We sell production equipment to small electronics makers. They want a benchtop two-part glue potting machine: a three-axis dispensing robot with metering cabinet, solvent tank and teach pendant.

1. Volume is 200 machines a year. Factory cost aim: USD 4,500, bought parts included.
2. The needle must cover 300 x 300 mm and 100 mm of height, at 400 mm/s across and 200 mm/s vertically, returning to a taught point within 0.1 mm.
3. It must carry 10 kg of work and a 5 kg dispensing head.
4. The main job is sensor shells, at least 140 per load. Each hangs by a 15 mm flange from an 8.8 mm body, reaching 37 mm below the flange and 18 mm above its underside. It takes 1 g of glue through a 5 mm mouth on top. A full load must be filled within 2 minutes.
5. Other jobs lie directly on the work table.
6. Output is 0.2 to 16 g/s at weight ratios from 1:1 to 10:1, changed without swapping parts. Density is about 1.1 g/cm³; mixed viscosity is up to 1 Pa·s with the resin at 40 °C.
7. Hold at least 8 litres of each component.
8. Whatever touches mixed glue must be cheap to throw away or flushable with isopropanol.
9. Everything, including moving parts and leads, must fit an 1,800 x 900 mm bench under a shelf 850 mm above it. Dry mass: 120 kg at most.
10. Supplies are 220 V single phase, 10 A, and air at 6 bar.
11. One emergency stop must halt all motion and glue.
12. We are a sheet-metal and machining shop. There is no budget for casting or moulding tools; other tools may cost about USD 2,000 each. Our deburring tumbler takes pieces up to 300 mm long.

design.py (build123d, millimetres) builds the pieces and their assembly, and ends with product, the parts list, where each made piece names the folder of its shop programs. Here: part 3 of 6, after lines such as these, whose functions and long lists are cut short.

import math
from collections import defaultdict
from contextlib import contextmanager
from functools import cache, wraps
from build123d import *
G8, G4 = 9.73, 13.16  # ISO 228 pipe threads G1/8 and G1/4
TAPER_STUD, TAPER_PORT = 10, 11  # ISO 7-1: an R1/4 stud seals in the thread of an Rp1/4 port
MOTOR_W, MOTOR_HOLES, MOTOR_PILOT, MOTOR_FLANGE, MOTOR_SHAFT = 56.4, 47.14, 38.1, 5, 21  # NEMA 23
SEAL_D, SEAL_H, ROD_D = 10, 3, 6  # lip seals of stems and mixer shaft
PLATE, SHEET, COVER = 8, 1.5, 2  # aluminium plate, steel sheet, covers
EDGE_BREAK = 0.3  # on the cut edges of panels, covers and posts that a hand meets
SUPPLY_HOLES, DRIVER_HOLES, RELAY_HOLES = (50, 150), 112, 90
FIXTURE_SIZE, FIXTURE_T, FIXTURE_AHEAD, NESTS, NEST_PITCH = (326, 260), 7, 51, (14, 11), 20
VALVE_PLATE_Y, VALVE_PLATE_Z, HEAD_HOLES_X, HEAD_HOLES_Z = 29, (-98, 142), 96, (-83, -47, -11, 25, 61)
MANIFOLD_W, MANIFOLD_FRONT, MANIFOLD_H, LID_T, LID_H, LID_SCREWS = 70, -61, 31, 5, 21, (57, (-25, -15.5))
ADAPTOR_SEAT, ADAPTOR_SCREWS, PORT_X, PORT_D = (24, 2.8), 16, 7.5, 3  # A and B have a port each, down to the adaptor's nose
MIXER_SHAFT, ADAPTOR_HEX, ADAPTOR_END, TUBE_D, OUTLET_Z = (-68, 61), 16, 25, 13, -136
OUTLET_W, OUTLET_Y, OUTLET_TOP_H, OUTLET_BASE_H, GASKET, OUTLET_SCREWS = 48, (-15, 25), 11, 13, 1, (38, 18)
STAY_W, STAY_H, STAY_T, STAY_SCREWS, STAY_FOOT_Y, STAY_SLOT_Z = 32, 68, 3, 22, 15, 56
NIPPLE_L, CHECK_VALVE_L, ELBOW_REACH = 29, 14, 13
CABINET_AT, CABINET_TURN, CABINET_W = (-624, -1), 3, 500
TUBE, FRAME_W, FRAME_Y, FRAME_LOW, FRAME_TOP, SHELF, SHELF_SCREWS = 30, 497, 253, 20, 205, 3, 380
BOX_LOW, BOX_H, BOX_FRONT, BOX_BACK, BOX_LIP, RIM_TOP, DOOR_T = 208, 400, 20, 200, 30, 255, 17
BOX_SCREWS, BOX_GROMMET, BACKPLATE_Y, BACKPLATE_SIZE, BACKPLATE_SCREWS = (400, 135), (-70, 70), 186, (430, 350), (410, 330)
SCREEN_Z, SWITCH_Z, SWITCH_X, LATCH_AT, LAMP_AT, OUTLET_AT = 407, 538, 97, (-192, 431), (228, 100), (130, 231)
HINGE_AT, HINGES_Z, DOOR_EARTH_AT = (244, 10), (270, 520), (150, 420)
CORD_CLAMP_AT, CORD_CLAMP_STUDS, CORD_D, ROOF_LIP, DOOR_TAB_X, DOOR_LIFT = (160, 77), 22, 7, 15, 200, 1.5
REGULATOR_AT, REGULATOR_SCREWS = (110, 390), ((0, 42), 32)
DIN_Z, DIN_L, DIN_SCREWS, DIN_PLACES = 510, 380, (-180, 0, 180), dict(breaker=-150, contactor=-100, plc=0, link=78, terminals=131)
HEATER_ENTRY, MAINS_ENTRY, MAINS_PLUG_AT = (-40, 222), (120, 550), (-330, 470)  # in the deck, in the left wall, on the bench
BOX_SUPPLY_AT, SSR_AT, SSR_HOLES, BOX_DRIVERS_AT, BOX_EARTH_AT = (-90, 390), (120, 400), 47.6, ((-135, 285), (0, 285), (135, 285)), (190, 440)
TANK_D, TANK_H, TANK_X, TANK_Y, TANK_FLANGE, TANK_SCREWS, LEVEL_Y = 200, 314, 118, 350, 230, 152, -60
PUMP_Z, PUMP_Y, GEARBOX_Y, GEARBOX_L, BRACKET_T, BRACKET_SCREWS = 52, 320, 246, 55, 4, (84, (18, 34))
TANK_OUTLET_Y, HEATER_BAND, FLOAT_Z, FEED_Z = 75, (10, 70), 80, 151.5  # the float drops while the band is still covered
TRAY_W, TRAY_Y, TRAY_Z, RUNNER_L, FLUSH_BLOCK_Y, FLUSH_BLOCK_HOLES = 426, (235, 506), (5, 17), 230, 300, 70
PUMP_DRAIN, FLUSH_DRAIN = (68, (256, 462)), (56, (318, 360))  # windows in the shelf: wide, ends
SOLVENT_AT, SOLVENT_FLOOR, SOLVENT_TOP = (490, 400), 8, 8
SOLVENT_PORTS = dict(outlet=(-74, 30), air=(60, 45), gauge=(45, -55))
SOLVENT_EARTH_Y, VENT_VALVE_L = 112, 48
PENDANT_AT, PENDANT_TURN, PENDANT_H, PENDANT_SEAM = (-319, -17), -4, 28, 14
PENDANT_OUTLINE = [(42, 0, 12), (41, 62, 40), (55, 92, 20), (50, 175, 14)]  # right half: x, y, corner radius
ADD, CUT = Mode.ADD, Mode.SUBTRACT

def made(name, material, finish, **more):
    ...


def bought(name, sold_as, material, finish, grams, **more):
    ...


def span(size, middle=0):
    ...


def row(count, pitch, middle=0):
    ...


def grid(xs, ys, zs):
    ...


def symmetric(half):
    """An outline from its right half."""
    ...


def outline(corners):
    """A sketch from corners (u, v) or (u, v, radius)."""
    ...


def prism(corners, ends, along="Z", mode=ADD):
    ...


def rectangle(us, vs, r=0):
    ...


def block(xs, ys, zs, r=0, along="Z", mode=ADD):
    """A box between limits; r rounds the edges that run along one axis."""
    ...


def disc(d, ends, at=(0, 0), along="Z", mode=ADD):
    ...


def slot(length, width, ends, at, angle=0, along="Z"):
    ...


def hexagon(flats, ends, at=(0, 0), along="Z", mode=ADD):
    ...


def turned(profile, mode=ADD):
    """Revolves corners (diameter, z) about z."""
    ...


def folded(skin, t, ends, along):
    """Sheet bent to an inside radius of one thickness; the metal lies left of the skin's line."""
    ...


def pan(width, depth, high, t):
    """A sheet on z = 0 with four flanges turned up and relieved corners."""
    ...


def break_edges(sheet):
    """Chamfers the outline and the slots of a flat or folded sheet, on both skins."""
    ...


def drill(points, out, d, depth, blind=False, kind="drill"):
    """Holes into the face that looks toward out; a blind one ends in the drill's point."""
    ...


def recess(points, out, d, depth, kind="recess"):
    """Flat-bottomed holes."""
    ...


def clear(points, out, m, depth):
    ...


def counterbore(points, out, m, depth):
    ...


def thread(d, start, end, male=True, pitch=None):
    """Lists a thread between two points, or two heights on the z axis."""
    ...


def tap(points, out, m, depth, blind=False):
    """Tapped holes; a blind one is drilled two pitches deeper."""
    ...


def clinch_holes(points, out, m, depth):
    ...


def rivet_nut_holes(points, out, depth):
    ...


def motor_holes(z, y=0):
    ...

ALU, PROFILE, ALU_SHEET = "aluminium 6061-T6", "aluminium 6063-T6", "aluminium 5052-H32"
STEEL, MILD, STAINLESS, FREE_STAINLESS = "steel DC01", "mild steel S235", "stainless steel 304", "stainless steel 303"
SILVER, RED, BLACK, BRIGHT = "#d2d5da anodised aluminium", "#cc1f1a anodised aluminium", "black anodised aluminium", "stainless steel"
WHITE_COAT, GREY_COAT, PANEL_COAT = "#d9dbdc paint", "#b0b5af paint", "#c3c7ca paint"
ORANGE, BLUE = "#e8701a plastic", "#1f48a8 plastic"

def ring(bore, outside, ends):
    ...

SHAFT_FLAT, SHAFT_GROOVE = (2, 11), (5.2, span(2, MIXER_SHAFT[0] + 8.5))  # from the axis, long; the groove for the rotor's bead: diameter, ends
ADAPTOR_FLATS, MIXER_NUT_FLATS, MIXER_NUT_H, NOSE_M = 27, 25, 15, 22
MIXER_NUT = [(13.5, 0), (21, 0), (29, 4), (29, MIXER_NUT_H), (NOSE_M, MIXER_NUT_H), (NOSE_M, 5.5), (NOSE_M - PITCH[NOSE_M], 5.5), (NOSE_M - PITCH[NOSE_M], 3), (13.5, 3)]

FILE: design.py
@made("Mixer nut", FREE_STAINLESS, BRIGHT)
def make_mixer_nut():
    with BuildPart() as nut:
        hexagon(MIXER_NUT_FLATS, (0, MIXER_NUT_H))
        turned(MIXER_NUT, Mode.INTERSECT)
        thread(NOSE_M, MIXER_NUT_H, 5.5, male=False)
    return nut.part


TUBE_TOP = -MANIFOLD_H - ADAPTOR_END


@bought("Mixing tube", "disposable dynamic mixing tube 13 x 88 with bell inlet", "PP", "white plastic", 5)
def make_mixing_tube():
    bell = 2 * PORT_X + PORT_D
    with BuildPart() as tube:
        turned([(11, TUBE_TOP - 3), (bell, TUBE_TOP - 1.5), (bell, TUBE_TOP), (20.5, TUBE_TOP), (20.5, TUBE_TOP - 4), (TUBE_D, TUBE_TOP - 4), (TUBE_D, OUTLET_Z),
                (7.95, OUTLET_Z), (7.95, OUTLET_Z - 7), (4, OUTLET_Z - 7), (4, OUTLET_Z), (11, OUTLET_Z + 3)])
    return tube.part


@bought("Mixing rotor", "disposable mixing rotor, 8 alternating blades, snap-on D socket 6", "acetal", "white plastic", 2)
def make_mixing_rotor():  # it slides on the shaft's flat, and its bead goes in and out of the groove with about 6 N
    bore, floor, mouth, bead_z, barb = ROD_D + 0.2, MIXER_SHAFT[0] - 0.2, TUBE_TOP - 1.5, sum(SHAFT_GROOVE[1]) / 2, 0.35
    top, tongue = MIXER_SHAFT[0] - 2, 4
    with BuildPart() as bead:  # ramps of 30 degrees both ways
        turned([(bore + 0.4, bead_z + 1.3), (ROD_D - 2 * barb, bead_z + 0.15), (ROD_D - 2 * barb, bead_z - 0.15), (bore + 0.4, bead_z - 1.3)])
        block((-bore, 0), span(tongue), (floor, mouth), mode=Mode.INTERSECT)
    with BuildPart() as rotor:
        disc(bore + 2, (top, mouth))
        with BuildSketch(Plane.XY.offset(floor)):
            Circle(bore / 2)
            with Locations((SHAFT_FLAT[0] + 2.05, 0)):
                Rectangle(4, bore, mode=CUT)
        extrude(amount=mouth - floor, mode=CUT)
        add(bead.part)
        for y in span(tongue + 0.6):  # slits free the tongue that carries the bead
            block((-bore, 0), span(0.6, y), (bead_z - 6.5, mouth), mode=CUT)
        disc(3, (top - 60, top))
        for k, z in enumerate(row(8, 7.5, top - 30)):  # paddles pitched left and right in turn
            with Locations(Pos(0, 0, z) * Rot(0, 0, 90 * k) * Rot(20 * (-1) ** k, 0, 0)):
                Box(9.6, 1.2, 7)
    return rotor.part


def outlet_screws(z):
    return grid(*map(span, OUTLET_SCREWS), z)


@made("Outlet top", ALU, SILVER)
def make_outlet_top():
    with BuildPart() as top:
        block(span(OUTLET_W), OUTLET_Y, (-OUTLET_TOP_H, 0), 2)
        drill([(0, 0, 0)], "+Z", 8, OUTLET_TOP_H)
        recess([(0, 0, 0)], "+Z", 10.3, 2)  # O-ring round the tube's spigot
        tap(grid(span(STAY_SCREWS), STAY_FOOT_Y, 0), "+Z", 4, OUTLET_TOP_H)
        tap(outlet_screws(-OUTLET_TOP_H), "-Z", 3, 7, blind=True)
    return top.part


@made("Outlet gasket", "rubber EPDM", "grey rubber")
def make_outlet_gasket():  # its screws squeeze it by 0.2; drawn as cut
    with BuildPart() as gasket:
        block(span(OUTLET_W), OUTLET_Y, (0, GASKET), 2)
        drill([(0, 0, GASKET)], "+Z", 6, GASKET)
        clear(outlet_screws(GASKET), "+Z", 3, GASKET)
    return gasket.part


@made("Outlet base", ALU, SILVER)
def make_outlet_base():
    with BuildPart() as base:
        block(span(OUTLET_W), OUTLET_Y, (0, OUTLET_BASE_H), 2)
        slot(NEST_PITCH + 5, 5, (OUTLET_BASE_H - 3, OUTLET_BASE_H), (0, 0))  # equal ways to both needles
        tap(grid(span(NEST_PITCH), 0, 0), "-Z", 5, OUTLET_BASE_H - 3)
        counterbore(outlet_screws(0), "-Z", 3, OUTLET_BASE_H)
    return base.part


@made("Outlet stay", STAINLESS, BRIGHT)
def make_outlet_stay():
    with BuildPart() as stay:
        folded([(STAY_FOOT_Y - 6, 0), (VALVE_PLATE_Y, 0), (VALVE_PLATE_Y, STAY_H)], STAY_T, span(STAY_W), "X")
        fillet(stay.edges().filter_by(Axis.Y).group_by(Axis.Z)[-1], 4)
        for x in span(STAY_SCREWS):
            slot(18, 4.5, (VALVE_PLATE_Y - STAY_T, VALVE_PLATE_Y), (x, STAY_SLOT_Z - 1), 90, "Y")
        clear(grid(span(STAY_SCREWS), STAY_FOOT_Y, STAY_T), "+Z", 4, STAY_T)
    return stay.part


NEEDLE_L = 12


@bought("Needle", "dispensing needle 14 G on an M5 hub", STAINLESS, BRIGHT, 3)
def make_needle():
    with BuildPart() as needle:
        hexagon(10, (0, 4))
        turned([(0, -6), (5, -6), (5, 5), (2.1, 7), (2.1, NEEDLE_L), (0, NEEDLE_L)])
        disc(1.6, (-6, NEEDLE_L), mode=CUT)
        thread(5, 0, -6)
    return needle.part


@bought("Air elbow", "PL4-M5 one-touch air elbow, 10 bar", "PBT", "white plastic", 5)
def make_air_elbow():
    with BuildPart() as elbow:
        hexagon(8, (0, 4))
        turned([(0, -4), (5, -4), (5, 4), (7, 4), (7, 12), (0, 12)])
        thread(5, 0, -4)
        disc(10, (-5, 13), (0, 12), "X")
        disc(7, (13, 15), (0, 12), "X")
        disc(10.5, (15, 17), (0, 12), "X")
        disc(4, (-2, 17), (0, 12), "X", CUT)
        disc(2.5, (-4, 12), mode=CUT)
    return elbow.part


def pipe_stud(d, length, bore=0):
    """A male pipe thread under z = 0; a taper is drawn parallel."""
    turned(rectangle((bore, d), (-length, 0)))
    thread(d, 0, -length)


def nipple(length):
    with BuildPart() as part:
        disc(15, (0, length))
        hexagon(17, (length - 10, length))
        pipe_stud(G4, TAPER_STUD, 6)
        disc(6, (0, length), mode=CUT)
        tap([(0, 0, length)], "+Z", G4, TAPER_PORT)
    return part.part


@bought("Inlet nipple", "extension nipple R1/4 male to Rp1/4 female, 29 long", STAINLESS, BRIGHT, 30)
def make_inlet_nipple():
    return nipple(NIPPLE_L)


@bought("Check valve", "inline check valve R1/4 male to Rp1/4 female", STAINLESS, BRIGHT, 18)
def make_check_valve():
    return nipple(CHECK_VALVE_L)


@bought("Glue elbow", "elbow R1/4 male to G1/4 male with sealing cone, swivelling", "brass", "brass", 40)
def make_glue_elbow():
    with BuildPart() as elbow:
        block((-8, 10), span(15), (4, ELBOW_REACH + 8), 5, "Y")
        disc(14.6, (0, 6))
        pipe_stud(G4, TAPER_STUD, 6)
        disc(G4, (9, 21), (0, ELBOW_REACH), "X")
        thread(G4, (11, 0, ELBOW_REACH), (21, 0, ELBOW_REACH))
        disc(6, (0, ELBOW_REACH + 4), mode=CUT)
        disc(5.6, (0, 21), (0, ELBOW_REACH), "X", CUT)
    return elbow.part


def hose_end(ferrule, length):
    with BuildPart() as end:
        hexagon(17, (0, 16))
        disc(9, (16, 20))
        hexagon(ferrule + 1, (19, 24))
        disc(ferrule, (24, length))
        disc(5, (0, length), mode=CUT)
        tap([(0, 0, 0)], "-Z", G4, 7)
    return end.part


@bought("Hose end A", "crimped hose end with G1/4 swivel nut, for 12 mm hose", "steel", "zinc steel", 50)
def make_hose_end_a():
    return hose_end(14, 59)


@bought("Hose end B", "crimped hose end with G1/4 swivel nut, for 7 mm braided hose", "brass", "nickel", 28)
def make_hose_end_b():
    return hose_end(9, 36)


NEEDLE_VALVE = "angle needle valve G1/8, 6 mm tube"


@bought("Needle valve", NEEDLE_VALVE, STAINLESS, BRIGHT, 55)
def make_needle_valve():
    with BuildPart() as valve:
        disc(12, (0, 43))
        for ends in ((0, 6), (33, 39)):
            hexagon(14, ends)
        pipe_stud(G8, 6, 4)
        disc(5, (43, 53))  # the spindle
        thread(5, 43, 53)
        disc(9, (0, 12), (0, 23), "X")
        hexagon(11, (11, 20), (0, 23), "X")
        disc(4, (0, 26), mode=CUT)
        disc(3.6, (0, 20), (0, 23), "X", CUT)
    return valve.part


@bought("Needle valve knob", NEEDLE_VALVE, "PA6", "black plastic", 5)
def make_needle_valve_knob():
    with BuildPart() as knob:
        turned([(0, 43), (17, 43), (18, 58), (12, 67, 2), (0, 67)])
        with Locations((0, 0, 57)):
            with PolarLocations(10, 6):
                Cylinder(2.5, 22, mode=CUT)
        tap([(0, 0, 43)], "-Z", 5, 12)
    return knob.part


@bought("Solvent tee", "tee for 6 mm tube with a mounting lug", "brass", "nickel", 22)
def make_solvent_tee():
    with BuildPart() as tee:  # seats on y = 0
        block(span(10), (-4, 0), (-5, 16), 2, "Y")
        disc(11, span(26), (-5, 19), "X")
        disc(10, (19, 33), (0, -5))
        disc(4, span(26), (-5, 19), "X", CUT)
        disc(3.6, (19, 33), (0, -5), mode=CUT)
        clear([(0, 0, 0)], "+Y", 4, 4)
    return tee.part


# ---------------------------------------------------------------- Metering cabinet

FRAME_PITCH = FRAME_W - TUBE  # between the legs' middles
FRAME_RAILS_Z = (FRAME_LOW + TUBE / 2, FRAME_TOP - TUBE / 2)
SHELF_TOP = FRAME_LOW + TUBE + SHELF
BOX_Z = BOX_LOW + BOX_H / 2
TUBE_WALL = 2


def square_tube(ends):
    block(span(TUBE), span(TUBE), ends, 3)
    block(span(TUBE - 2 * TUBE_WALL), span(TUBE - 2 * TUBE_WALL), ends, 1, mode=CUT)


@made("Frame leg", MILD, GREY_COAT)
def make_frame_leg():
    with BuildPart() as leg:
        square_tube((0, FRAME_TOP - FRAME_LOW))
        heights = [z - FRAME_LOW for z in FRAME_RAILS_Z]
        rivet_nut_holes(grid(0, -TUBE / 2, heights), "-Y", TUBE_WALL)
        rivet_nut_holes(grid(TUBE / 2, 0, heights), "+X", TUBE_WALL)
    return leg.part


@made("Frame tube", MILD, GREY_COAT)
def make_frame_tube():
    with BuildPart() as tube:
        square_tube(span(FRAME_PITCH - TUBE))
        rivet_nut_holes([(0, -TUBE / 2, 0)], "-Y", TUBE_WALL)
        rivet_nut_holes(grid(-TUBE / 2, 0, span(SHELF_SCREWS)), "-X", TUBE_WALL)
    return tube.part


@made("Foot pad", MILD, GREY_COAT)
def make_foot_pad():
    with BuildPart() as pad:
        block(span(TUBE - 1), span(TUBE - 1), (-5, 0), 3)
        tap([(0, 0, 0)], "+Z", 5, 5)
    return pad.part


def bracket_screws(z):
    return grid(span(BRACKET_SCREWS[0]), BRACKET_SCREWS[1], z)


def bracket_places(x):
    """The pump's bracket and the gearbox's, feet turned away from each other."""
    return Pos(x, PUMP_Y, 0), Pos(x, GEARBOX_Y, 0) * Rot(0, 0, 180)


def shelf_nuts(z):
    """By thread: the pump brackets; the flush solenoids."""
    return {5: [(at * Pos(p)).position for x in span(2 * TANK_X) for at in bracket_places(x) for p in bracket_screws(z)],
            4: grid(span(FLUSH_BLOCK_HOLES), FLUSH_BLOCK_Y, z)}


@made("Pump shelf", MILD, GREY_COAT)
def make_pump_shelf():
    with BuildPart() as shelf:
        block(span(FRAME_PITCH - TUBE - 10), span(FRAME_W - 8, FRAME_Y), (-SHELF, 0), 3)
        for x, (wide, ends) in ((-TANK_X, PUMP_DRAIN), (0, FLUSH_DRAIN), (TANK_X, PUMP_DRAIN)):  # leaks from seals and fittings fall through into the tray
            block(span(wide, x), ends, (-SHELF, 0), 8, mode=CUT)
        for m, points in shelf_nuts(0).items():
            clinch_holes(points, "+Z", m, SHELF)
    return shelf.part


def box_screws(z):
    """Two through the deck into the side tubes, two into the deck."""
    return grid(span(FRAME_PITCH), FRAME_Y - SHELF_SCREWS / 2, z) + grid(span(BOX_SCREWS[0]), BOX_SCREWS[1], z)


def deck_screws(z):
    return grid(span(FRAME_PITCH), FRAME_Y + SHELF_SCREWS / 2, z) + grid(span(SHELF_SCREWS), FRAME_Y + FRAME_PITCH / 2, z)


def tank_screws(z, x=0, y=0):
    return grid(span(TANK_SCREWS, x), span(TANK_SCREWS, y), z)


def deck_nuts(z):
    return [p for x in span(2 * TANK_X) for p in tank_screws(z, x, TANK_Y)] + box_screws(z)[2:]


@made("Tank deck", MILD, GREY_COAT)
def make_tank_deck():
    with BuildPart() as deck:
        block(span(FRAME_W - 8), span(FRAME_W - 8, FRAME_Y), (-SHELF, 0), 3)
        for x in span(2 * TANK_X):
            drill(grid(x, (TANK_Y + TANK_OUTLET_Y, TANK_Y + LEVEL_Y), 0), "+Z", 36, SHELF)
        drill([(*BOX_GROMMET, 0)], "+Z", 36, SHELF)
        drill([(*HEATER_ENTRY, 0)], "+Z", 16.3, SHELF)
        drill(box_screws(0)[:2] + deck_screws(0), "+Z", 6.5, SHELF)
        clinch_holes(deck_nuts(0), "+Z", 5, SHELF)
    return deck.part


def panel_screws(y):
    return grid(row(3, FRAME_PITCH / 2), y, FRAME_RAILS_Z)


def lower_panel(corners, grommets=()):
    with BuildPart() as panel:
        prism(corners, span(SHEET), "Y")
        drill(panel_screws(SHEET / 2), "+Y", 6.5, SHEET)
        for x in grommets:
            drill([(x, SHEET / 2, SHELF_TOP + PUMP_Z)], "+Y", 30, SHEET)
            for z in row(3, 10, 155):  # vents
                slot(70, 4, span(SHEET), (x, z), along="Y")
        break_edges(panel)
    return panel.part


@made("Front panel", STEEL, PANEL_COAT)
def make_front_panel():
    return lower_panel(rectangle(span(CABINET_W), (FRAME_LOW, BOX_LOW - 1.5), 1))


@made("Side panel", STEEL, PANEL_COAT)
def make_side_panel():  # behind the box it rises as a splash rim
    half, step = FRAME_W / 2 - 0.5, BOX_BACK + 1 - FRAME_Y
    return lower_panel([(-half, FRAME_LOW, 1), (half, FRAME_LOW, 1), (half, RIM_TOP, 1), (step, RIM_TOP, 1), (step, BOX_LOW - 1.5, 1), (-half, BOX_LOW - 1.5, 1)])


@made("Back panel", STEEL, PANEL_COAT)
def make_back_panel():
    return lower_panel(rectangle(span(CABINET_W), (FRAME_LOW, RIM_TOP), 1), row(3, TANK_X))


def backplate_screws(y):
    return grid(span(BACKPLATE_SCREWS[0]), y, span(BACKPLATE_SCREWS[1], BOX_Z))


def regulator_screws(x):
    return grid(x, [REGULATOR_AT[0] + y for y in REGULATOR_SCREWS[0]], REGULATOR_AT[1] + REGULATOR_SCREWS[1])


@made("Box shell", STEEL, GREY_COAT)
def make_box_shell():
    half = CABINET_W / 2
    with BuildPart() as shell:
        folded(symmetric([(half - BOX_LIP, BOX_FRONT), (half, BOX_FRONT), (half, BOX_BACK)]), SHEET, span(BOX_H - 2 * SHEET, BOX_Z), "Z")
        drill([(half, *OUTLET_AT)], "+X", 30, SHEET)
        drill([(-half, *MAINS_ENTRY)], "-X", 16.3, SHEET)
        drill(regulator_screws(half), "+X", 5, SHEET)
        drill(backplate_screws(BOX_BACK), "+Y", 7.1, SHEET)
        for z in row(4, 10, 280) + row(4, 10, 480):  # vents
            slot(80, 3, (-half, SHEET - half), (110, z), along="X")
        break_edges(shell)
    return shell.part


def box_end():
    """Roof or floor, outer face on z = 0, with a lip between those of the shell."""
    folded([(BOX_FRONT, ROOF_LIP), (BOX_FRONT, 0), (BOX_BACK, 0)], SHEET, span(CABINET_W - 2 * BOX_LIP - 4), "X")
    half, notch = CABINET_W / 2, CABINET_W / 2 - BOX_LIP
    prism(symmetric([(notch, BOX_FRONT + 5), (notch, BOX_FRONT), (half, BOX_FRONT, 3), (half, BOX_BACK, 3)]), (0, SHEET))


@made("Box floor", STEEL, GREY_COAT)
def make_box_floor():
    with BuildPart() as floor:
        box_end()
        drill(box_screws(SHEET), "+Z", 6.5, SHEET)
        drill([(*BOX_GROMMET, SHEET)], "+Z", 30, SHEET)
        break_edges(floor)
    return floor.part


@made("Box roof", STEEL, GREY_COAT)
def make_box_roof():  # drawn upside down
    with BuildPart() as roof:
        box_end()
        drill([(-LAMP_AT[0], LAMP_AT[1], SHEET)], "+Z", 22.4, SHEET)
        break_edges(roof)
    return roof.part

@made("Door", STEEL, GREY_COAT)
def make_door():  # face on z = 0, y downward from the middle
    with BuildPart() as door:
        pan(CABINET_W, BOX_H, DOOR_T, SHEET)
        block(span(192), span(138, BOX_Z - SCREEN_Z), (0, SHEET), 1, mode=CUT)
        block(span(45), span(45, BOX_Z - SWITCH_Z), (0, SHEET), mode=CUT)  # IEC 61554, 48 x 48
        drill(grid(span(2 * SWITCH_X), BOX_Z - SWITCH_Z, SHEET), "+Z", 22.4, SHEET)  # IEC 60947-5-1
        drill([(LATCH_AT[0], BOX_Z - LATCH_AT[1], SHEET)], "+Z", 22.4, SHEET)
        drill([(LATCH_AT[0], BOX_Z - LATCH_AT[1] + 40, SHEET)], "+Z", 16.3, SHEET)
        break_edges(door)
    return door.part


@made("Door tab", MILD, GREY_COAT)
def make_door_tab():  # its nose lies under the roof's lip, so that the door lifts off only when it is open
    top, nose, tip = BOX_LOW + BOX_H - SHEET, BOX_LOW + BOX_H - ROOF_LIP - DOOR_LIFT, BOX_FRONT + 12
    with BuildPart() as tab:
        prism([(SHEET, nose - 32), (8, nose - 32, 2), (tip, nose - 12, 2), (tip, nose - 2), (tip - 4, nose), (DOOR_T - 1, nose, 2), (DOOR_T - 1, top), (SHEET + 3, top), (SHEET, top - 3)],
              span(SHELF), "X")
    return tab.part


@bought("Hinge pin half", "concealed weld-on lift-off hinge, half with 4 mm pin", MILD, GREY_COAT, 25)
def make_hinge_pin_half():
    lip = BOX_FRONT - HINGE_AT[1]
    with BuildPart() as half:
        prism([(0, -3), (0, 2), (-13, 2), (-13, lip), (-19, lip), (-19, -3, 3)], (-20, 0))
        disc(7, (-20, 0))
        turned([(0, 0), (4, 0), (4, 13), (3, 14), (0, 14)])
    return half.part


@bought("Hinge socket half", "concealed weld-on lift-off hinge, half with socket", MILD, GREY_COAT, 10)
def make_hinge_socket_half():
    with BuildPart() as half:
        prism([(3.5, 3.5, 3), (-3.5, 3.5, 3), (-9, SHEET - HINGE_AT[1]), (0, SHEET - HINGE_AT[1]), (3.5, -3)], (0, 18))
        disc(4.1, (0, 15), mode=CUT)
    return half.part


@bought("Weld stud", "weld stud M4 x 10, ISO 13918 PT, steel 4.8, copper plated", MILD, "copper", 1)
def make_weld_stud():
    with BuildPart() as stud:
        disc(5.5, (0, 1))
        disc(4, (1, 10))
        thread(4, 1, 10)
    return stud.part


@bought("Door pad", "self-adhesive EPDM foam block 15 x 60, 25 thick", "foam", "black rubber", 3)
def make_door_pad():  # drawn as squeezed, by 25%; it keeps the latch's tongue against the lip
    with BuildPart() as pad:
        block(span(15), (0, BOX_FRONT - SHEET + 0.2), span(60))
    return pad.part


LATCH = "swing-handle cabinet lock 28 x 93 with key"


@bought("Latch body", LATCH, "zinc", "#d8d9dc paint", 90)
def make_latch_body():
    with BuildPart() as body:
        prism(symmetric([(8, -64, 4), (15, -52, 8), (15, 24, 11)]), (0, 5))
        chamfer(body.edges().group_by(Axis.Z)[-1], 2.4)
        disc(22, (-14, 0))
        thread(22, 0, -14)
        disc(16, (-10, 0), (0, -40))
        disc(10.1, (-14, 5), mode=CUT)
    return body.part


@bought("Latch handle", LATCH, "zinc", "chrome", 60)
def make_latch_handle():
    end = -BOX_FRONT - SHEET
    with BuildPart() as handle:
        disc(25, (5, 9))
        prism(symmetric([(8, -69, 6), (8, 2, 1)]), (5.2, 13))
        block(span(17), (2, 3.2), (6, 9), mode=CUT)  # the gap at the handle's pivot
        disc(10, (end, 5))
        disc(14, (end, -14.1))
        block(span(8), span(8), (end - 2.8, end))
        tap([(0, 0, end - 2.8)], "-Z", 5, 12)
        disc(14, (8, 13), (0, -40), mode=CUT)
    return handle.part


@bought("Latch barrel", LATCH, "zinc", "#1673a8 plastic", 6)
def make_latch_barrel():
    with BuildPart() as barrel:
        disc(14, (8, 14), (0, -40))
        block(span(1.5), span(8, -40), (10, 14), mode=CUT)
    return barrel.part


@bought("Latch tongue", "lock tongue 38 long, square hole 8", "steel", "zinc steel", 18)
def make_latch_tongue():
    with BuildPart() as tongue:
        block((-38, 9), span(18), (-3, 0), 5)
        block(span(8.1), span(8.1), (-3, 0), mode=CUT)
    return tongue.part


SCREEN = "7 inch touch screen 200 x 146, cut-out 192 x 138, 24 V 0.4 A"
THERMOSTAT = "panel temperature controller 48 x 48, 230 V, 12 V output for SSR"
RUN_BUTTON = "LA38 green illuminated button switch, 1 NO, 24 V 10 A"
SELECTOR = "LA38 two-way knob switch, 1 NO, 230 V 10 A"


@bought("Touch screen", SCREEN, "ABS", "#35353f plastic", 480)
def make_touch_screen():
    with BuildPart() as screen:
        block(span(200), span(146), (0, 6), 4)
        chamfer(screen.edges().group_by(Axis.Z)[-1], 1)
        block(span(191), span(137), (-28, 0), 2)
        block(span(154), span(90), (5, 6), mode=CUT)
        block(span(160), span(96), (3.5, 5), mode=CUT)
    return screen.part


@bought("Touch screen glass", SCREEN, "glass", "#62c4f8, lit", 40)
def make_touch_screen_glass():
    with BuildPart() as glass:
        block(span(160), span(96), (3.5, 5))
    return glass.part


def clamp_frame(width, height, r=0):
    with BuildPart() as frame:
        block(span(width + 9), span(height + 9), (-8, 0), 2)
        block(span(width), span(height), (-8, 0), r, mode=CUT)
    return frame.part


@bought("Screen clamp", "panel clip frame of the touch screen", "steel", "zinc steel", 40)
def make_screen_clamp():
    return clamp_frame(191, 137, 2)


@bought("Temperature controller", THERMOSTAT, "ABS", "black plastic", 115)
def make_temperature_controller():
    with BuildPart() as case:
        block(span(48), span(48), (0, 8), 1.5)
        block(span(44.4), span(44.4), (-75, 0))
        block(span(38), (-7, 20), (7, 8), mode=CUT)
        block(span(40), (-8, 21), (6, 7), mode=CUT)
        for x in row(4, 10):
            disc(6, (8, 9), (x, -15))
    return case.part


@bought("Temperature display", THERMOSTAT, "acrylic", "#33201f plastic", 1)
def make_temperature_display():
    with BuildPart() as display:
        block(span(38), (-7, 20), (7, 7.8))
        block(span(40), (-8, 21), (6, 7))
    return display.part


@bought("Controller clamp", "panel clip frame of the temperature controller", "ABS", "grey plastic", 6)
def make_controller_clamp():
    return clamp_frame(44.4, 44.4)


def panel_operator():
    with BuildPart() as body:
        turned([(0, -45), (20, -45), (20, -14), (22, -14), (22, 0), (29, 0), (29, 9), (27, 11), (24, 11), (24, 5.5), (26, 5.5), (26, 4), (0, 4)])
        block(span(6), span(6), (-2, 4), mode=CUT)
        thread(22, 0, -14)
    return body.part


@bought("Run button", RUN_BUTTON, "PA6", "#3c7560 plastic", 35)
def make_run_button():
    return panel_operator()


@bought("Run button lens", RUN_BUTTON, "PC", "green, lit", 3)
def make_run_button_lens():
    with BuildPart() as lens:
        turned([(0, 4), (25.9, 4), (25.9, 5.5), (23.8, 5.5), (23.8, 12, 2), (0, 12.5)])
    return lens.part


@bought("Heating selector", SELECTOR, "zinc", "chrome", 45)
def make_heating_selector():
    return panel_operator()


@bought("Heating selector grip", SELECTOR, "PA6", "black plastic", 5)
def make_heating_selector_grip():
    with BuildPart() as grip:
        disc(23.8, (4, 12))
        disc(25.9, (4, 5.5))
        block(span(6), span(6), (-2, 4))
        block(span(6), (-12, 15), (12, 24), 2)
    return grip.part


@bought("Legend holder", "legend holder for 22 mm operators", "ABS", "black plastic", 2)
def make_legend_holder():
    with BuildPart() as holder:
        prism(symmetric([(15, -15, 14), (15, 32, 1)]), (0, 1.5))
        disc(22.3, (0, 1.5), mode=CUT)
    return holder.part


@bought("Alarm lamp", "signal lamp 22 mm with buzzer, LED, 24 V AC/DC, red, screw terminals", "PC", "#b8141c plastic", 20)
def make_alarm_lamp():
    with BuildPart() as lamp:
        turned([(0, -40), (20, -40), (20, -14), (22, -14), (22, 0), (28, 0), (28, 13, 2), (0, 13)])
        thread(22, 0, -14)
    return lamp.part


GLAND = "cable gland M16 x 1.5, cable 4.5 to 10 mm, nylon, IP68"
CABLE_GLAND_D = 16  # entry thread, major diameter
CABLE_GLAND_TL = 8  # length of the entry thread, from the hexagon
CABLE_GLAND_RING = 1  # sealing ring under the hexagon, squeezed
CABLE_GLAND_S = 19  # spanner size of body and dome nut
CABLE_GLAND_H = 23  # height above the panel, tightened
CABLE_GLAND_HEX = 5.5  # top of the body's hexagon above the panel
CABLE_GLAND_NECK = 16.1  # neck inside the dome nut
CABLE_GLAND_SEAL = 13.2  # outside of the seal
CABLE_GLAND_CMAX = 10  # thickest cable
CABLE_GLAND_NS = 22  # spanner size of the locknut
CABLE_GLAND_NT = 5  # thickness of the locknut
CABLE_GLAND_PANEL = 2  # panel between sealing ring and locknut, as drawn


def cable_gland_helper(s, z, h):
    with BuildPart() as hexagon:
        with Locations((0, 0, z)):
            Cylinder(0.578 * s, h, align=(Align.CENTER, Align.CENTER, Align.MIN))
        chamfer(hexagon.faces().sort_by(Axis.Z)[-1].edges(), 0.05 * s)
        with BuildSketch(Plane.XY.offset(z)):
            RegularPolygon(s / 2, 6, major_radius=False)
        extrude(amount=h, mode=Mode.INTERSECT)
    return hexagon.part


@bought("Gland body", GLAND, "PA6", "black plastic", 3.3, threads=[{"male": True, "d": 16, "pitch": 1.5, "from": [0, 0, 1], "to": [0, 0, -7]}])
def make_cable_gland_body():
    r, top, end = CABLE_GLAND_D / 2, 0.66 * CABLE_GLAND_H, CABLE_GLAND_RING - CABLE_GLAND_TL
    with BuildPart() as body:
        add(cable_gland_helper(CABLE_GLAND_S, CABLE_GLAND_RING, CABLE_GLAND_HEX - CABLE_GLAND_RING))
        with BuildSketch(Plane.XZ):  # entry thread below, neck for the dome nut above
            Polygon((0, end), (r - 0.7, end), (r, end + 0.7), (r, CABLE_GLAND_RING + 0.5), (CABLE_GLAND_NECK / 2, CABLE_GLAND_RING + 0.5), (CABLE_GLAND_NECK / 2, top), (0, top), align=None)
        revolve(axis=Axis.Z)
        with BuildSketch(Plane.XZ):  # cable bore, and the pocket of the seal
            Polygon((0, -CABLE_GLAND_TL - 1), (CABLE_GLAND_CMAX / 2 + 0.4, -CABLE_GLAND_TL - 1), (CABLE_GLAND_CMAX / 2 + 0.4, CABLE_GLAND_HEX), (CABLE_GLAND_SEAL / 2, CABLE_GLAND_HEX), (CABLE_GLAND_SEAL / 2, top + 1), (0, top + 1), align=None)
        revolve(axis=Axis.Z, mode=Mode.SUBTRACT)
    return body.part


@bought("Gland seal", GLAND, "rubber", "black rubber", 1)
def make_cable_gland_seal():
    with BuildPart() as seal:
        with BuildSketch(Plane.XZ):
            Polygon((CABLE_GLAND_CMAX / 2, CABLE_GLAND_HEX), (CABLE_GLAND_SEAL / 2 - 0.05, CABLE_GLAND_HEX), (CABLE_GLAND_SEAL / 2 - 0.05, 0.7 * CABLE_GLAND_H), (CABLE_GLAND_CMAX / 2 + 0.6, 0.93 * CABLE_GLAND_H), (CABLE_GLAND_CMAX / 2, 0.93 * CABLE_GLAND_H), align=None)
        revolve(axis=Axis.Z)
        with BuildSketch():  # the sealing ring under the hexagon
            Circle(CABLE_GLAND_S / 2)
            Circle(CABLE_GLAND_D / 2 + 0.1, mode=Mode.SUBTRACT)
        extrude(amount=CABLE_GLAND_RING)
    return seal.part


@bought("Gland dome nut", GLAND, "PA6", "black plastic", 2.1)
def make_cable_gland_dome_nut():
    low, mouth = CABLE_GLAND_HEX + 1, CABLE_GLAND_CMAX / 2 + 0.7
    with BuildPart() as nut:
        add(cable_gland_helper(CABLE_GLAND_S, low, 0.64 * CABLE_GLAND_H - low))
        with BuildSketch(Plane.XZ):  # the rounded dome
            with BuildLine():
                Polyline((0, low), (0.48 * CABLE_GLAND_S, low), (0.48 * CABLE_GLAND_S, 0.7 * CABLE_GLAND_H))
                RadiusArc((0.48 * CABLE_GLAND_S, 0.7 * CABLE_GLAND_H), (mouth + 0.5, CABLE_GLAND_H), -0.42 * CABLE_GLAND_S)
                Polyline((mouth + 0.5, CABLE_GLAND_H), (0, CABLE_GLAND_H), (0, low))
            make_face()
        revolve(axis=Axis.Z)
        with BuildSketch(Plane.XZ):  # thread, then the cone that squeezes the seal
            Polygon((0, low - 1), (CABLE_GLAND_NECK / 2 + 0.05, low - 1), (CABLE_GLAND_NECK / 2 + 0.05, 0.67 * CABLE_GLAND_H), (CABLE_GLAND_SEAL / 2, 0.7 * CABLE_GLAND_H + 0.1), (mouth, 0.93 * CABLE_GLAND_H), (mouth, CABLE_GLAND_H + 1), (0, CABLE_GLAND_H + 1), align=None)
        revolve(axis=Axis.Z, mode=Mode.SUBTRACT)
    return nut.part


@bought("Gland locknut", GLAND, "PA6", "black plastic", 1.3, threads=[{"male": False, "d": 16, "pitch": 1.5, "from": [0, 0, -2], "to": [0, 0, -7]}])
def make_cable_gland_locknut():
    with BuildPart() as nut:
        add(cable_gland_helper(CABLE_GLAND_NS, CABLE_GLAND_PANEL, CABLE_GLAND_NT), rotation=(180, 0, 0))
        Cylinder(CABLE_GLAND_D / 2 + 0.05, 4 * CABLE_GLAND_H, mode=Mode.SUBTRACT)
    return nut.part


@bought("Mains plug", "moulded three-pin mains plug GB 1002, 250 V 10 A", "PVC", "black plastic", 35)
def make_mains_plug():
    with BuildPart() as plug:
        prism(symmetric([(7, 0), (8, 14), (18, 26, 6), (18, 42, 2)]), (0, 30))
        for x, z in ((-7, 10), (7, 10), (0, 22)):
            block(span(1.5, x), (42, 60), span(6.4, z))
    return plug.part


def din_screws(y):
    """Of the rail and the earth tag."""
    return grid(DIN_SCREWS, y, DIN_Z) + [(BOX_EARTH_AT[0], y, BOX_EARTH_AT[1])]


def box_unit_screws(y):
    """Of the heater relay and the three drivers."""
    return grid(span(SSR_HOLES, SSR_AT[0]), y, SSR_AT[1]) + [p for x, z in BOX_DRIVERS_AT for p in grid(span(DRIVER_HOLES, x), y, z)]


@made("Backplate", "galvanised steel DX51D", "zinc steel")
def make_backplate():
    with BuildPart() as plate:
        block(span(BACKPLATE_SIZE[0]), (0, COVER), span(BACKPLATE_SIZE[1], BOX_Z), 3, "Y")
        drill(backplate_screws(0), "-Y", 5, COVER)
        clear(grid(span(SUPPLY_HOLES[1], BOX_SUPPLY_AT[0]), 0, span(SUPPLY_HOLES[0], BOX_SUPPLY_AT[1])), "-Y", 4, COVER)
        clinch_holes(din_screws(0) + box_unit_screws(0), "-Y", 4, COVER)
    return plate.part


@bought("DIN rail", "top-hat rail EN 60715, 35 x 7.5, 380 long", "steel", "zinc steel", 125)
def make_din_rail():
    with BuildPart() as part:
        prism(symmetric([(13.5, 0), (13.5, 6.5), (17.5, 6.5), (17.5, 7.5), (12.5, 7.5), (12.5, 1)]), span(DIN_L), "X")
        clear(grid(DIN_SCREWS, 0, 1), "+Z", 4, 1)
    return part.part


def din_unit(width, height, shoulder, top, terminals):
    """A housing that clips on the top-hat rail, with terminals on both shoulders."""
    with BuildPart() as unit:
        prism(symmetric([(17.6, 7.5), (17.6, 6.45), (17, 6.45), (18, 3), (height / 2, 3), (height / 2, shoulder), (height / 4, shoulder), (height / 4, top)]), span(width), "X")
        recess(grid(row(terminals, width / terminals), span(0.75 * height), shoulder), "+Z", 7, 2)
    return unit.part


@bought("Circuit breaker", "two-pole circuit breaker and main switch C10, 230 V, with rail clip", "PA6", "white plastic", 220)
def make_circuit_breaker():
    return din_unit(36, 80, 50, 72, 2)


@bought("Contactor", "contactor 12 A, 24 V coil with diode, mirror contact, with rail clip", "PA6", "dark grey plastic", 340)
def make_contactor():
    return din_unit(45, 80, 50, 85, 3)


@bought("PLC", "PLC 24 V, 16 inputs, 12 transistor outputs, 3 pulse axes, with rail clip", "ABS", "light grey plastic", 450)
def make_plc():
    return din_unit(130, 80, 50, 78, 10)


@bought("Terminal block", "row of terminal blocks 2.5 mm2, 24 A, with rail clip", "PA6", "grey plastic", 140)
def make_terminal_block():
    return din_unit(80, 48, 35, 42, 8)


@bought("Link terminals", "three three-tier terminal blocks 1.5 mm2, 24 V, with rail clip", "PA6", "grey plastic", 45)
def make_link_terminals():
    return din_unit(24, 48, 35, 42, 3)


@bought("Heater relay", "solid state relay 10 A, 24 to 380 V AC, control 3 to 32 V DC", "PBT", "black plastic", 100)
def make_heater_relay():
    with BuildPart() as relay:
        block(span(60), span(45), (0, 23), 1)
        for x in span(SSR_HOLES + 3):
            block(span(13, x), span(10), (4, 23), mode=CUT)
        clear(grid(span(SSR_HOLES), 0, 4), "+Z", 4, 4)
        recess(grid(span(44), span(26), 23), "+Z", 8, 2)
    return relay.part


REGULATOR = "filter-regulator and lubricator G1/4 with gauge and bracket, 10 bar"
REGULATOR_OUT, LUBRICATOR_Y = 27, REGULATOR_SCREWS[0][1]


@bought("Regulator body", REGULATOR, "aluminium", "#d6d6d0 paint", 390)
def make_regulator_body():
    with BuildPart() as body:
        block(span(34), (-20, LUBRICATOR_Y + 20), (-22, 22), 3)
        block((-REGULATOR_OUT, -21), (-20, LUBRICATOR_Y + 20), (-26, 40), 3, "X")  # wall bracket
        for y in (0, LUBRICATOR_Y):
            disc(14, span(42), (y, 4), "X")
        tap(grid(-REGULATOR_OUT, *REGULATOR_SCREWS), "-X", 4, 6)
        tap([(0, -20, 0)], "-Y", G4, 9)
        tap([(0, LUBRICATOR_Y + 20, 0)], "+Y", G4, 9)
        tap([(21, 0, 4)], "+X", G8, 8)
        tap([(0, 0, 22)], "+Z", 24, 8)
        tap(grid(0, (0, LUBRICATOR_Y), -22), "-Z", 24, 8)
        disc(6, (-20, LUBRICATOR_Y + 20), along="Y", mode=CUT)
    return body.part


@bought("Regulator side plate", REGULATOR, "ABS", BLUE, 8)
def make_regulator_side_plate():
    with BuildPart() as plate:
        block(span(4), (-17, LUBRICATOR_Y + 17), (-22, 22), 4, "X")
        drill(grid(2, (0, LUBRICATOR_Y), 4), "+X", 14, 4)
    return plate.part


@bought("Regulator bonnet", REGULATOR, "acetal", "black plastic", 60)
def make_regulator_bonnet():
    with BuildPart() as bonnet:
        block(span(38), (-20, LUBRICATOR_Y + 20), (22, 31), 4)
        disc(24, (16, 22))
        thread(24, 22, 16)
        turned([(0, 31), (27, 31), (27, 44), (32, 44), (30, 75, 3), (0, 75)])
        with Locations((0, 0, 62)):
            with PolarLocations(16.5, 10):
                Cylinder(2, 28, mode=CUT)
        for d, top in ((24, 84), (14, 96), (8, 104)):  # the lubricator's dome and screw
            disc(d, (31, top), (0, LUBRICATOR_Y))
        for d, top in ((10, 50), (6, 64)):  # its filler nipple
            disc(d, (31, top), (13, LUBRICATOR_Y + 10))
        for x in span(27):  # sunk screws round the regulator's knob
            recess(grid(x, (-14.5, 14.5), 31), "+Z", 7, 3)
            for y in (-14.5, 14.5):
                disc(5.5, (28, 30.5), (x, y))
                hexagon(2.5, (29, 30.5), (x, y), mode=CUT)
    return bonnet.part


@bought("Regulator gauge", REGULATOR, "ABS", "black plastic", 20)
def make_regulator_gauge():
    with BuildPart() as gauge:
        block(span(30), span(30), (0, 11), 3)
        recess([(0, 0, 11)], "+Z", 24, 1)
        pipe_stud(G8, 6)
    return gauge.part


@bought("Regulator bowl", REGULATOR, "PC", "clear", 25)
def make_regulator_bowl():
    with BuildPart() as bowl:
        turned([(19, -16), (24, -16), (24, -22), (33, -22), (33, -76, 8), (10, -76), (10, -86), (6, -86), (6, -95), (0, -95), (0, -73), (28, -73, 6), (28, -25), (19, -25)])
        thread(24, -22, -16)
    return bowl.part


@bought("Supply elbow", "PL8-G02 one-touch air elbow, G1/4, 10 bar", "PBT", "white plastic", 18)
def make_supply_elbow():
    with BuildPart() as elbow:
        hexagon(17, (0, 6))
        disc(12, (6, 17))
        pipe_stud(G4, 7, 6)
        disc(15, (-7, 23), (0, 17), "X")
        disc(8, (-4, 23), (0, 17), "X", CUT)
        disc(6, (0, 17), mode=CUT)
    return elbow.part


# ---------------------------------------------------------------- Pumps and tanks

@made("Pump bracket", MILD, "zinc steel")
def make_pump_bracket():  # pump or gearbox seats on y = 0, over the foot
    with BuildPart() as bracket:
        folded([(-BRACKET_T, PUMP_Z + 36), (-BRACKET_T, 0), (42, 0)], BRACKET_T, span(100), "X")
        drill([(0, 0, PUMP_Z)], "+Y", MOTOR_PILOT + 0.4, BRACKET_T)  # NEMA 23 face
        clear(grid(span(MOTOR_HOLES), 0, span(MOTOR_HOLES, PUMP_Z)), "+Y", 5, BRACKET_T)
        drill(bracket_screws(BRACKET_T), "+Z", 6, BRACKET_T)
        block(span(PUMP_DRAIN[0] - 8), (14, 34), (0, BRACKET_T), 5, mode=CUT)  # drain
    return bracket.part


def keyed_shaft(ends):
    disc(12, ends)
    block((4, 7.5), span(4), (ends[1] - 16, ends[1] - 2))  # DIN 6885 key 4 x 4


PUMP = "gear metering pump 3.6 cm3 a turn, 66 x 70, lip seal, with relief valve and pressure switch, 30 bar, 250 rpm"
GEARBOX = "planetary gearbox 5:1 for NEMA 23, clamp hub 8, keyed shaft 12, 12 N m"


@bought("Gear pump", PUMP, "tool steel", "ground steel", 2000)
def make_gear_pump():
    with BuildPart() as pump:  # front plate, gear plate and back plate; inlet on top, outlet behind
        for ends, less in (((-20, 0), 0), ((-40, -20), 1), ((-60, -40), 0)):
            block(span(66 - less), span(70), ends, 6)
        disc(MOTOR_PILOT, (0, 2))
        disc(12.1, (-18, 2), mode=CUT)
        tap(motor_holes(0), "+Z", 5, 12)
        tap([(0, 35, -30)], "+Y", G4, TAPER_PORT)
        tap([(0, 0, -60)], "-Z", G4, TAPER_PORT)
        disc(8, (-4, 35), (0, -30), "Y", CUT)
        disc(7, (-60, -30), mode=CUT)
        disc(18, (-82, -60), (20, 22))  # pressure switch
    return pump.part


@bought("Gear pump shaft", PUMP, "tool steel", "ground steel", 45)
def make_gear_pump_shaft():
    with BuildPart() as shaft:
        keyed_shaft((-17.9, 34))
    return shaft.part


@bought("Gearbox", GEARBOX, "steel", "grey steel", 780)
def make_gearbox():
    with BuildPart() as case:
        block(span(MOTOR_W), span(MOTOR_W), (-12, 0), 4)
        disc(55, (12 - GEARBOX_L, -12))
        block(span(MOTOR_W), span(MOTOR_W), (-GEARBOX_L, 12 - GEARBOX_L), 4)
        disc(MOTOR_PILOT, (0, 2))
        turned([(0, 2), (12.1, 2), (12.1, -14), (40, -14), (40, -30), (16.1, -30), (16.1, 2 - GEARBOX_L), (MOTOR_PILOT + 0.1, 2 - GEARBOX_L),
                (MOTOR_PILOT + 0.1, -GEARBOX_L), (0, -GEARBOX_L)], CUT)
        tap(motor_holes(0), "+Z", 5, 10)
        tap(motor_holes(-GEARBOX_L), "-Z", 4, 10)
    return case.part


@bought("Gearbox carrier", GEARBOX, "steel", "ground steel", 150)
def make_gearbox_carrier():
    with BuildPart() as carrier:
        keyed_shaft((-15, 34))
        disc(38, (-29, -14.1))
        disc(10, (-29, -19), mode=CUT)
    return carrier.part


@bought("Gearbox sun", GEARBOX, "steel", "ground steel", 30)
def make_gearbox_sun():
    with BuildPart() as sun:  # its clamp hub takes the motor's shaft
        turned([(0, -20), (9, -20), (9, -30), (16, -30), (16, 3 - GEARBOX_L), (8, 3 - GEARBOX_L), (8, -33), (0, -33)])
    return sun.part


@bought("Pump coupling", "jaw coupling 30 x 40 with clamp hubs, keyed bores 12, 12 N m", "aluminium", "aluminium", 60)
def make_pump_coupling():
    with BuildPart() as coupling:
        turned([(12, -20), (30, -20), (30, -5), (28, -5), (28, 5), (30, 5), (30, 20), (12, 20)])
        block((4, 7.8), span(4.04), span(40), mode=CUT)
    return coupling.part


def hose_fitting(nut, bore):
    with BuildPart() as fitting:
        hexagon(17, (0, 6))
        disc(nut, (6, 18))
        pipe_stud(G4, TAPER_STUD, bore)
        disc(bore, (0, 18), mode=CUT)
    return fitting.part


@bought("Hose fitting", "straight hose fitting R1/4 with ferrule nut, for 12 mm hose", STAINLESS, BRIGHT, 25)
def make_hose_fitting():
    return hose_fitting(15, 7)


@bought("Braided hose fitting", "straight hose fitting R1/4 with ferrule nut, for 7 mm braided hose", STAINLESS, BRIGHT, 25)
def make_braided_hose_fitting():
    return hose_fitting(11, 5)


FEED_ELBOW = (11.5, 26)  # to the hose's axis, and along it to the nut's end
COCK, COCK_L, COCK_STUD = "mini ball valve R1/4 male to Rp1/4 female, stainless, PTFE seats, T handle, 15 bar", 33, 9


@bought("Feed elbow", "swivel elbow R1/4 with ferrule nut, for 12 mm hose", STAINLESS, BRIGHT, 45)
def make_feed_elbow():
    high, reach = FEED_ELBOW
    with BuildPart() as elbow:
        block(span(16), span(16), (0, high + 8), 3)
        pipe_stud(G4, TAPER_STUD, 8)
        disc(14, (0, reach), (0, high), "X")
        hexagon(17, (reach - 12, reach), (0, high), "X")
        disc(8, (0, high + 5), mode=CUT)
        disc(8.5, (0, reach), (0, high), "X", CUT)
    return elbow.part


@bought("Tank cock", COCK, STAINLESS, BRIGHT, 62)
def make_tank_cock():
    with BuildPart() as cock:
        disc(19, (0, COCK_L))
        for ends in ((0, 5), (COCK_L - 11, COCK_L)):
            hexagon(20, ends)
        pipe_stud(G4, COCK_STUD, 8)
        disc(10, (0, 17), (0, 12), "Y")  # the stem's neck
        block(span(4), (17, 23), span(4, 12))
        hexagon(6, (23, 26), (0, 12), "Y")  # the handle's nut
        disc(8, (0, COCK_L), mode=CUT)
        tap([(0, 0, COCK_L)], "+Z", G4, TAPER_PORT)
    return cock.part


@bought("Tank cock handle", COCK, "aluminium", "#c41a22 paint", 7)
def make_tank_cock_handle():
    with BuildPart() as handle:
        block(span(5.5), (17, 27), span(24, 12), 2.5, "Y")
        disc(10, (17, 27), (0, 12), "Y")
        block(span(4), (17, 23), span(4, 12), mode=CUT)
        disc(8, (23, 27), (0, 12), "Y", CUT)
    return handle.part


@bought("Tank strainer", "drop-in outlet strainer 36 x 30, 40 mesh, spigot 11.5", STAINLESS, BRIGHT, 18)
def make_tank_strainer():  # its mesh is drawn as rows of holes
    with BuildPart() as strainer:
        turned([(10, -3), (11.5, -3), (11.5, 0), (36, 0), (36, 30), (0, 30), (0, 29.2), (34.4, 29.2), (34.4, 0.8), (10, 0.8)])
        for z in row(3, 9, 15):
            for along in "XY":
                disc(6, span(40), (0, z), along, CUT)
    return strainer.part


@bought("Flush solenoids", "air manifold with 2 bar reducer and two 2/2 solenoid valves for solvent and purge air, FKM, 24 V 5 W each", STAINLESS, "dark grey paint", 380)
def make_flush_solenoids():
    with BuildPart() as valves:
        block(span(82), span(30), (0, 4))
        block(span(58), span(30), (4, 28))
        for x in span(30):
            disc(26, (28, 66), (x, 0))
        recess(grid((0, -22), 15, 16), "+Y", 8, 8)  # push-in ports: air supply, tank air; solvent, flush outlet, pilot air
        recess(grid((-11, 11, 22), 15, 16), "+Y", 6, 8)
        clear(grid(span(FLUSH_BLOCK_HOLES), 0, 4), "+Z", 4, 4)
    return valves.part


@made("Drip tray", STAINLESS, BRIGHT)
def make_drip_tray():  # holds 1.2 litres, and pulls out to the rear by its lip
    (front, rear), (low, rim) = TRAY_Y, TRAY_Z
    with BuildPart() as tray:
        folded([(front, rim), (front, low), (rear, low), (rear, rim + 10), (rear + 14, rim + 10)], SHEET, span(TRAY_W - 2 * SHEET), "X")
        break_edges(tray)
    return tray.part


@made("Drip tray side", STAINLESS, BRIGHT)
def make_drip_tray_side():
    (front, rear), (low, rim) = TRAY_Y, TRAY_Z
    with BuildPart() as side:
        prism([(front, rim), (front, low, 2 * SHEET), (rear, low, 2 * SHEET), (rear, rim)], span(SHEET), "X")
    return side.part


@made("Tray runner", STEEL, GREY_COAT)
def make_tray_runner():
    with BuildPart() as runner:
        folded([(-20, -COVER), (0, -COVER), (0, 30)], COVER, span(RUNNER_L), "Y")
    return runner.part


@made("Tank shell", STAINLESS, BRIGHT)
def make_tank_shell():
    return ring(TANK_D - 2 * SHEET, TANK_D, (0, TANK_H))


@made("Tank bottom", STAINLESS, BRIGHT)
def make_tank_bottom():
    with BuildPart() as bottom:
        disc(TANK_FLANGE, (0, SHELF))
        drill([(0, TANK_OUTLET_Y, SHELF)], "+Z", 12, SHELF)
        drill([(0, LEVEL_Y, SHELF)], "+Z", 10.3, SHELF)
        drill(tank_screws(SHELF), "+Z", 6, SHELF)
    return bottom.part


SOCKET = [(G4, -12), (21, -12), (22, -11.5), (22, 0), (G4, 0)]


@made("Tank socket", STAINLESS, BRIGHT)
def make_tank_socket():
    with BuildPart() as socket:
        turned(SOCKET)
        thread(G4, SOCKET[0][1], 0, male=False)  # ISO 7-1 Rp1/4
    return socket.part


TANK_LID = (TANK_D + 1.5, 15, 3)  # inside: diameter, depth, corner radius


@made("Tank lid", STAINLESS, BRIGHT)
def make_tank_lid():  # drawn upside down
    d, deep, r = TANK_LID
    with BuildPart() as lid:
        turned([(5.5, 0), (d, 0, r), (d, deep), (d + 2, deep), (d + 2, -1, r + 1), (5.5, -1)])
        chamfer(lid.edges().group_by(Axis.Z)[-1], EDGE_BREAK)
    return lid.part


@bought("Lid knob", "mushroom knob 30, tapped M5", "bakelite", "black plastic", 12)
def make_lid_knob():
    with BuildPart() as knob:
        turned([(0, 0), (14, 0), (14, 10), (30, 15, 2), (30, 23, 4), (0, 23)])
        tap([(0, 0, 0)], "-Z", 5, 11)
    return knob.part


@bought("Level switch", "float level switch M10 with FKM washer, 24 V", STAINLESS, BRIGHT, 35)
def make_level_switch():
    low, high = span(28, FLOAT_Z)
    with BuildPart() as switch:
        turned([(0, -12), (10, -12), (10, 0), (18, 0), (18, 4), (8, 4), (8, low), (28, low, 6), (28, high, 6), (8, high), (8, high + 12), (0, high + 12)])
        thread(10, 0, -12)
    return switch.part


HEATER = "clamp-on silicone band heater 230 V 300 W with thermocouple and thermal fuse, in an insulating jacket"


def heater_junction(mode=ADD):
    block(span(40), (-TANK_D / 2 - 24, -TANK_D / 2 + 4), (HEATER_BAND[1] - 35, HEATER_BAND[1] - 3), 2, mode=mode)


@bought("Band heater", HEATER, "silicone", "#b5482f rubber", 180)
def make_band_heater():
    with BuildPart() as heater:
        heater_junction()
        disc(TANK_D + 6, HEATER_BAND)
        disc(TANK_D, HEATER_BAND, mode=CUT)
    return heater.part


@bought("Insulating jacket", HEATER, "silicone foam", "grey rubber", 100)
def make_insulating_jacket():
    low, high = HEATER_BAND
    with BuildPart() as jacket:
        turned([(TANK_D + 6, low), (TANK_D + 26, low), (TANK_D + 26, high + 15), (TANK_D, high + 15), (TANK_D, high), (TANK_D + 6, high)])
        heater_junction(CUT)
    return jacket.part


# ---------------------------------------------------------------- Solvent tank

@made("Solvent tank floor", STAINLESS, BRIGHT)
def make_solvent_tank_floor():
    with BuildPart() as floor:
        disc(TANK_D, (0, SOLVENT_FLOOR))
        block(span(20), (0, SOLVENT_EARTH_Y + 10), (0, SOLVENT_FLOOR), 6)  # ear for the earth lead
        tap([(0, SOLVENT_EARTH_Y, SOLVENT_FLOOR)], "+Z", 4, SOLVENT_FLOOR)
        break_edges(floor)
    return floor.part


@made("Solvent tank top", STAINLESS, BRIGHT)
def make_solvent_tank_top():
    with BuildPart() as top:
        disc(TANK_D, (-SOLVENT_TOP, 0))
        tap([(*at, 0) for at in SOLVENT_PORTS.values()], "+Z", G4, SOLVENT_TOP)  # G1/4
        tap([(0, 0, 0)], "+Z", 24, SOLVENT_TOP)
        break_edges(top)
    return top.part


BALL_VALVE = "ball valve G1/4 with offset riser, needle valve, elbow for 6 mm tube, and dip tube"
RISER_X, RISER_STEM, RISER_NEEDLE, RISER_ELBOW = -19, 36, 80, 115


@bought("Ball valve", BALL_VALVE, STAINLESS, BRIGHT, 310)
def make_ball_valve():
    riser = (RISER_X, 0)
    with BuildPart() as valve:
        disc(8, (6 - TANK_H, 0))
        pipe_stud(G4, 6)
        hexagon(17, (0, 8))
        disc(15, (8, 32))
        disc(13, (RISER_X, 0), (0, 23), "X")
        for d, ends in ((10, (3, 6)), (12, (6, 16)), (19, (16, 51)), (14, (51, 101)), (11, (101, RISER_ELBOW + 6))):
            disc(d, ends, riser)
        for flats, ends in ((14, (6, 13)), (20, (46, 51))):  # drain plug, and the ball valve's end
            hexagon(flats, ends, riser)
        hexagon(18, span(30, RISER_X + 2), (0, RISER_NEEDLE), "X")
        disc(5, (RISER_X - 23, RISER_X), (0, RISER_NEEDLE), "X")
        thread(5, (RISER_X - 13, 0, RISER_NEEDLE), (RISER_X - 23, 0, RISER_NEEDLE))
        disc(8, (RISER_X, RISER_X + 14), (0, RISER_ELBOW), "X")
        hexagon(10, (RISER_X + 12, RISER_X + 21), (0, RISER_ELBOW), "X")
        disc(9, (-16, 0), (RISER_X, RISER_STEM), "Y")
        block(span(5, RISER_X), (-20, -16), span(5, RISER_STEM))
        hexagon(9, (-24, -20), (RISER_X, RISER_STEM), "Y")
        disc(5, (6 - TANK_H, 26), mode=CUT)
        disc(4.6, (RISER_X, 0), (0, 23), "X", CUT)
        disc(5, (20, RISER_ELBOW + 3), riser, mode=CUT)
        disc(4, (RISER_X, RISER_X + 21), (0, RISER_ELBOW), "X", CUT)
    return valve.part


@bought("Ball valve lever", BALL_VALVE, "steel", BLUE, 20)
def make_ball_valve_lever():
    cranked = ((-6, -7, 5), (8, -7, 5), (8, 16, 4), (1, 26, 4), (1, 84, 5), (-11, 84, 5), (-11, 22, 4), (-6, 14, 4))
    with BuildPart() as lever:
        prism([(RISER_X + x, RISER_STEM + z, r) for x, z, r in cranked], (-20, -16), "Y")
        block(span(5, RISER_X), (-20, -16), span(5, RISER_STEM), mode=CUT)
    return lever.part


@bought("Riser knob", BALL_VALVE, "PA6", "black plastic", 7)
def make_riser_knob():
    with BuildPart() as knob:
        turned([(0, 0), (14, 0), (17, 10), (17, 16), (11, 38, 1), (0, 38)])
        tap([(0, 0, 0)], "-Z", 5, 12)
    return knob.part


VENT_VALVE = "3/2 hand slide valve G1/4 male to female, venting its outlet when shut, FKM seals, 10 bar"


@bought("Vent valve", VENT_VALVE, "brass", "nickel", 55)
def make_vent_valve():  # shuts the tank's air off and lets its pressure out, before the filler plug is undone
    with BuildPart() as valve:
        disc(14, (0, VENT_VALVE_L))
        for ends in ((0, 6), (VENT_VALVE_L - 12, VENT_VALVE_L)):
            hexagon(19, ends)
        pipe_stud(G4, SOLVENT_TOP, 7)
        disc(7, (0, VENT_VALVE_L), mode=CUT)
        tap([(0, 0, VENT_VALVE_L)], "+Z", G4, 9)
    return valve.part


@bought("Vent valve sleeve", VENT_VALVE, "aluminium", "#1f48a8 anodised aluminium", 20)
def make_vent_valve_sleeve():
    return ring(14, 26, (6, 29))


@bought("Filler plug", "filler plug M24 x 1.5 with seal and 3 bar relief valve", "brass", "brass", 90)
def make_filler_plug():
    with BuildPart() as plug:
        hexagon(30, (0, 10))
        turned([(0, 10), (14, 10), (14, 34), (8, 38), (0, 38)])
        pipe_stud(24, 8)
    return plug.part


@bought("Tank gauge", "pressure gauge 40, 0 to 4 bar, G1/4 below", "steel", BRIGHT, 70)
def make_tank_gauge():
    with BuildPart() as gauge:
        hexagon(15, (0, 18))
        pipe_stud(G4, 6)
        disc(42, span(24), (0, 36), "Y")
        recess([(0, -12, 36)], "-Y", 38, 1.5)
    return gauge.part


# ---------------------------------------------------------------- Teach pendant

PENDANT = "teach pendant with display and keypad, 999 programs, RS-232, 5 V"
PENDANT_WINDOW, PENDANT_KEYS = (span(66), (114, 160)), (span(64), (20, 108))


def pendant_shell(levels):
    """Lofts the waisted outline through (height, inset) levels."""
    length = PENDANT_OUTLINE[-1][1]
    loft([Plane.XY.offset(z) * outline(symmetric([(x - inset, min(max(y, inset), length - inset), r) for x, y, r in PENDANT_OUTLINE])) for z, inset in levels], ruled=True)


@bought("Pendant base", PENDANT, "ABS", ORANGE, 150)
def make_pendant_base():
    with BuildPart() as base:
        pendant_shell([(0, 6), (2, 3), (7, 0.8), (PENDANT_SEAM, 0)])
        block(span(36), (-1, 7), (5, PENDANT_SEAM), mode=CUT)
        block(span(34), (7, 15), (PENDANT_SEAM, 21))  # the D-sub socket
        block(span(16), (1.5, 7), span(8, PENDANT_SEAM), 2, "Y")
        tap(grid(span(25), 7, PENDANT_SEAM), "-Y", 3, 7)
    return base.part


@bought("Pendant top", PENDANT, "ABS", "#2c2c30 plastic", 130)
def make_pendant_top():
    with BuildPart() as top:
        pendant_shell([(PENDANT_SEAM, 0), (PENDANT_H - 6, 0.8), (PENDANT_H - 2, 2.5), (PENDANT_H, 6)])
        block(span(36), (-1, 15), (PENDANT_SEAM, 22.5), mode=CUT)
        block(*PENDANT_WINDOW, (PENDANT_H - 3, PENDANT_H), 2, mode=CUT)
        block(*PENDANT_KEYS, (PENDANT_H - 1, PENDANT_H), 2, mode=CUT)
    return top.part


@bought("Pendant display", PENDANT, "glass", "#62627a plastic", 15)
def make_pendant_display():
    with BuildPart() as display:
        block(*PENDANT_WINDOW, (PENDANT_H - 3, PENDANT_H - 1.5), 2)
    return display.part


@bought("Pendant keypad", PENDANT, "silicone", "#9aa4b2 plastic", 10)
def make_pendant_keypad():
    keys, functions, web = PENDANT_KEYS[1][0] + 37, PENDANT_KEYS[1][1] - 7, (PENDANT_H - 1, PENDANT_H - 0.6)
    with BuildPart() as keypad:
        with BuildSketch(Plane.XY.offset(PENDANT_H - 1)):  # keys on thin webs
            with Locations((0, keys)):
                with GridLocations(15, 12, 4, 6):
                    Rectangle(12, 9)
            with Locations((0, functions)):
                with GridLocations(21, 0, 3, 1):
                    Rectangle(16, 7)
        extrude(amount=2)
        for x in row(4, 15):
            block(span(1, x), (keys - 30, functions), web)
        block(span(46), span(1, functions), web)
    return keypad.part
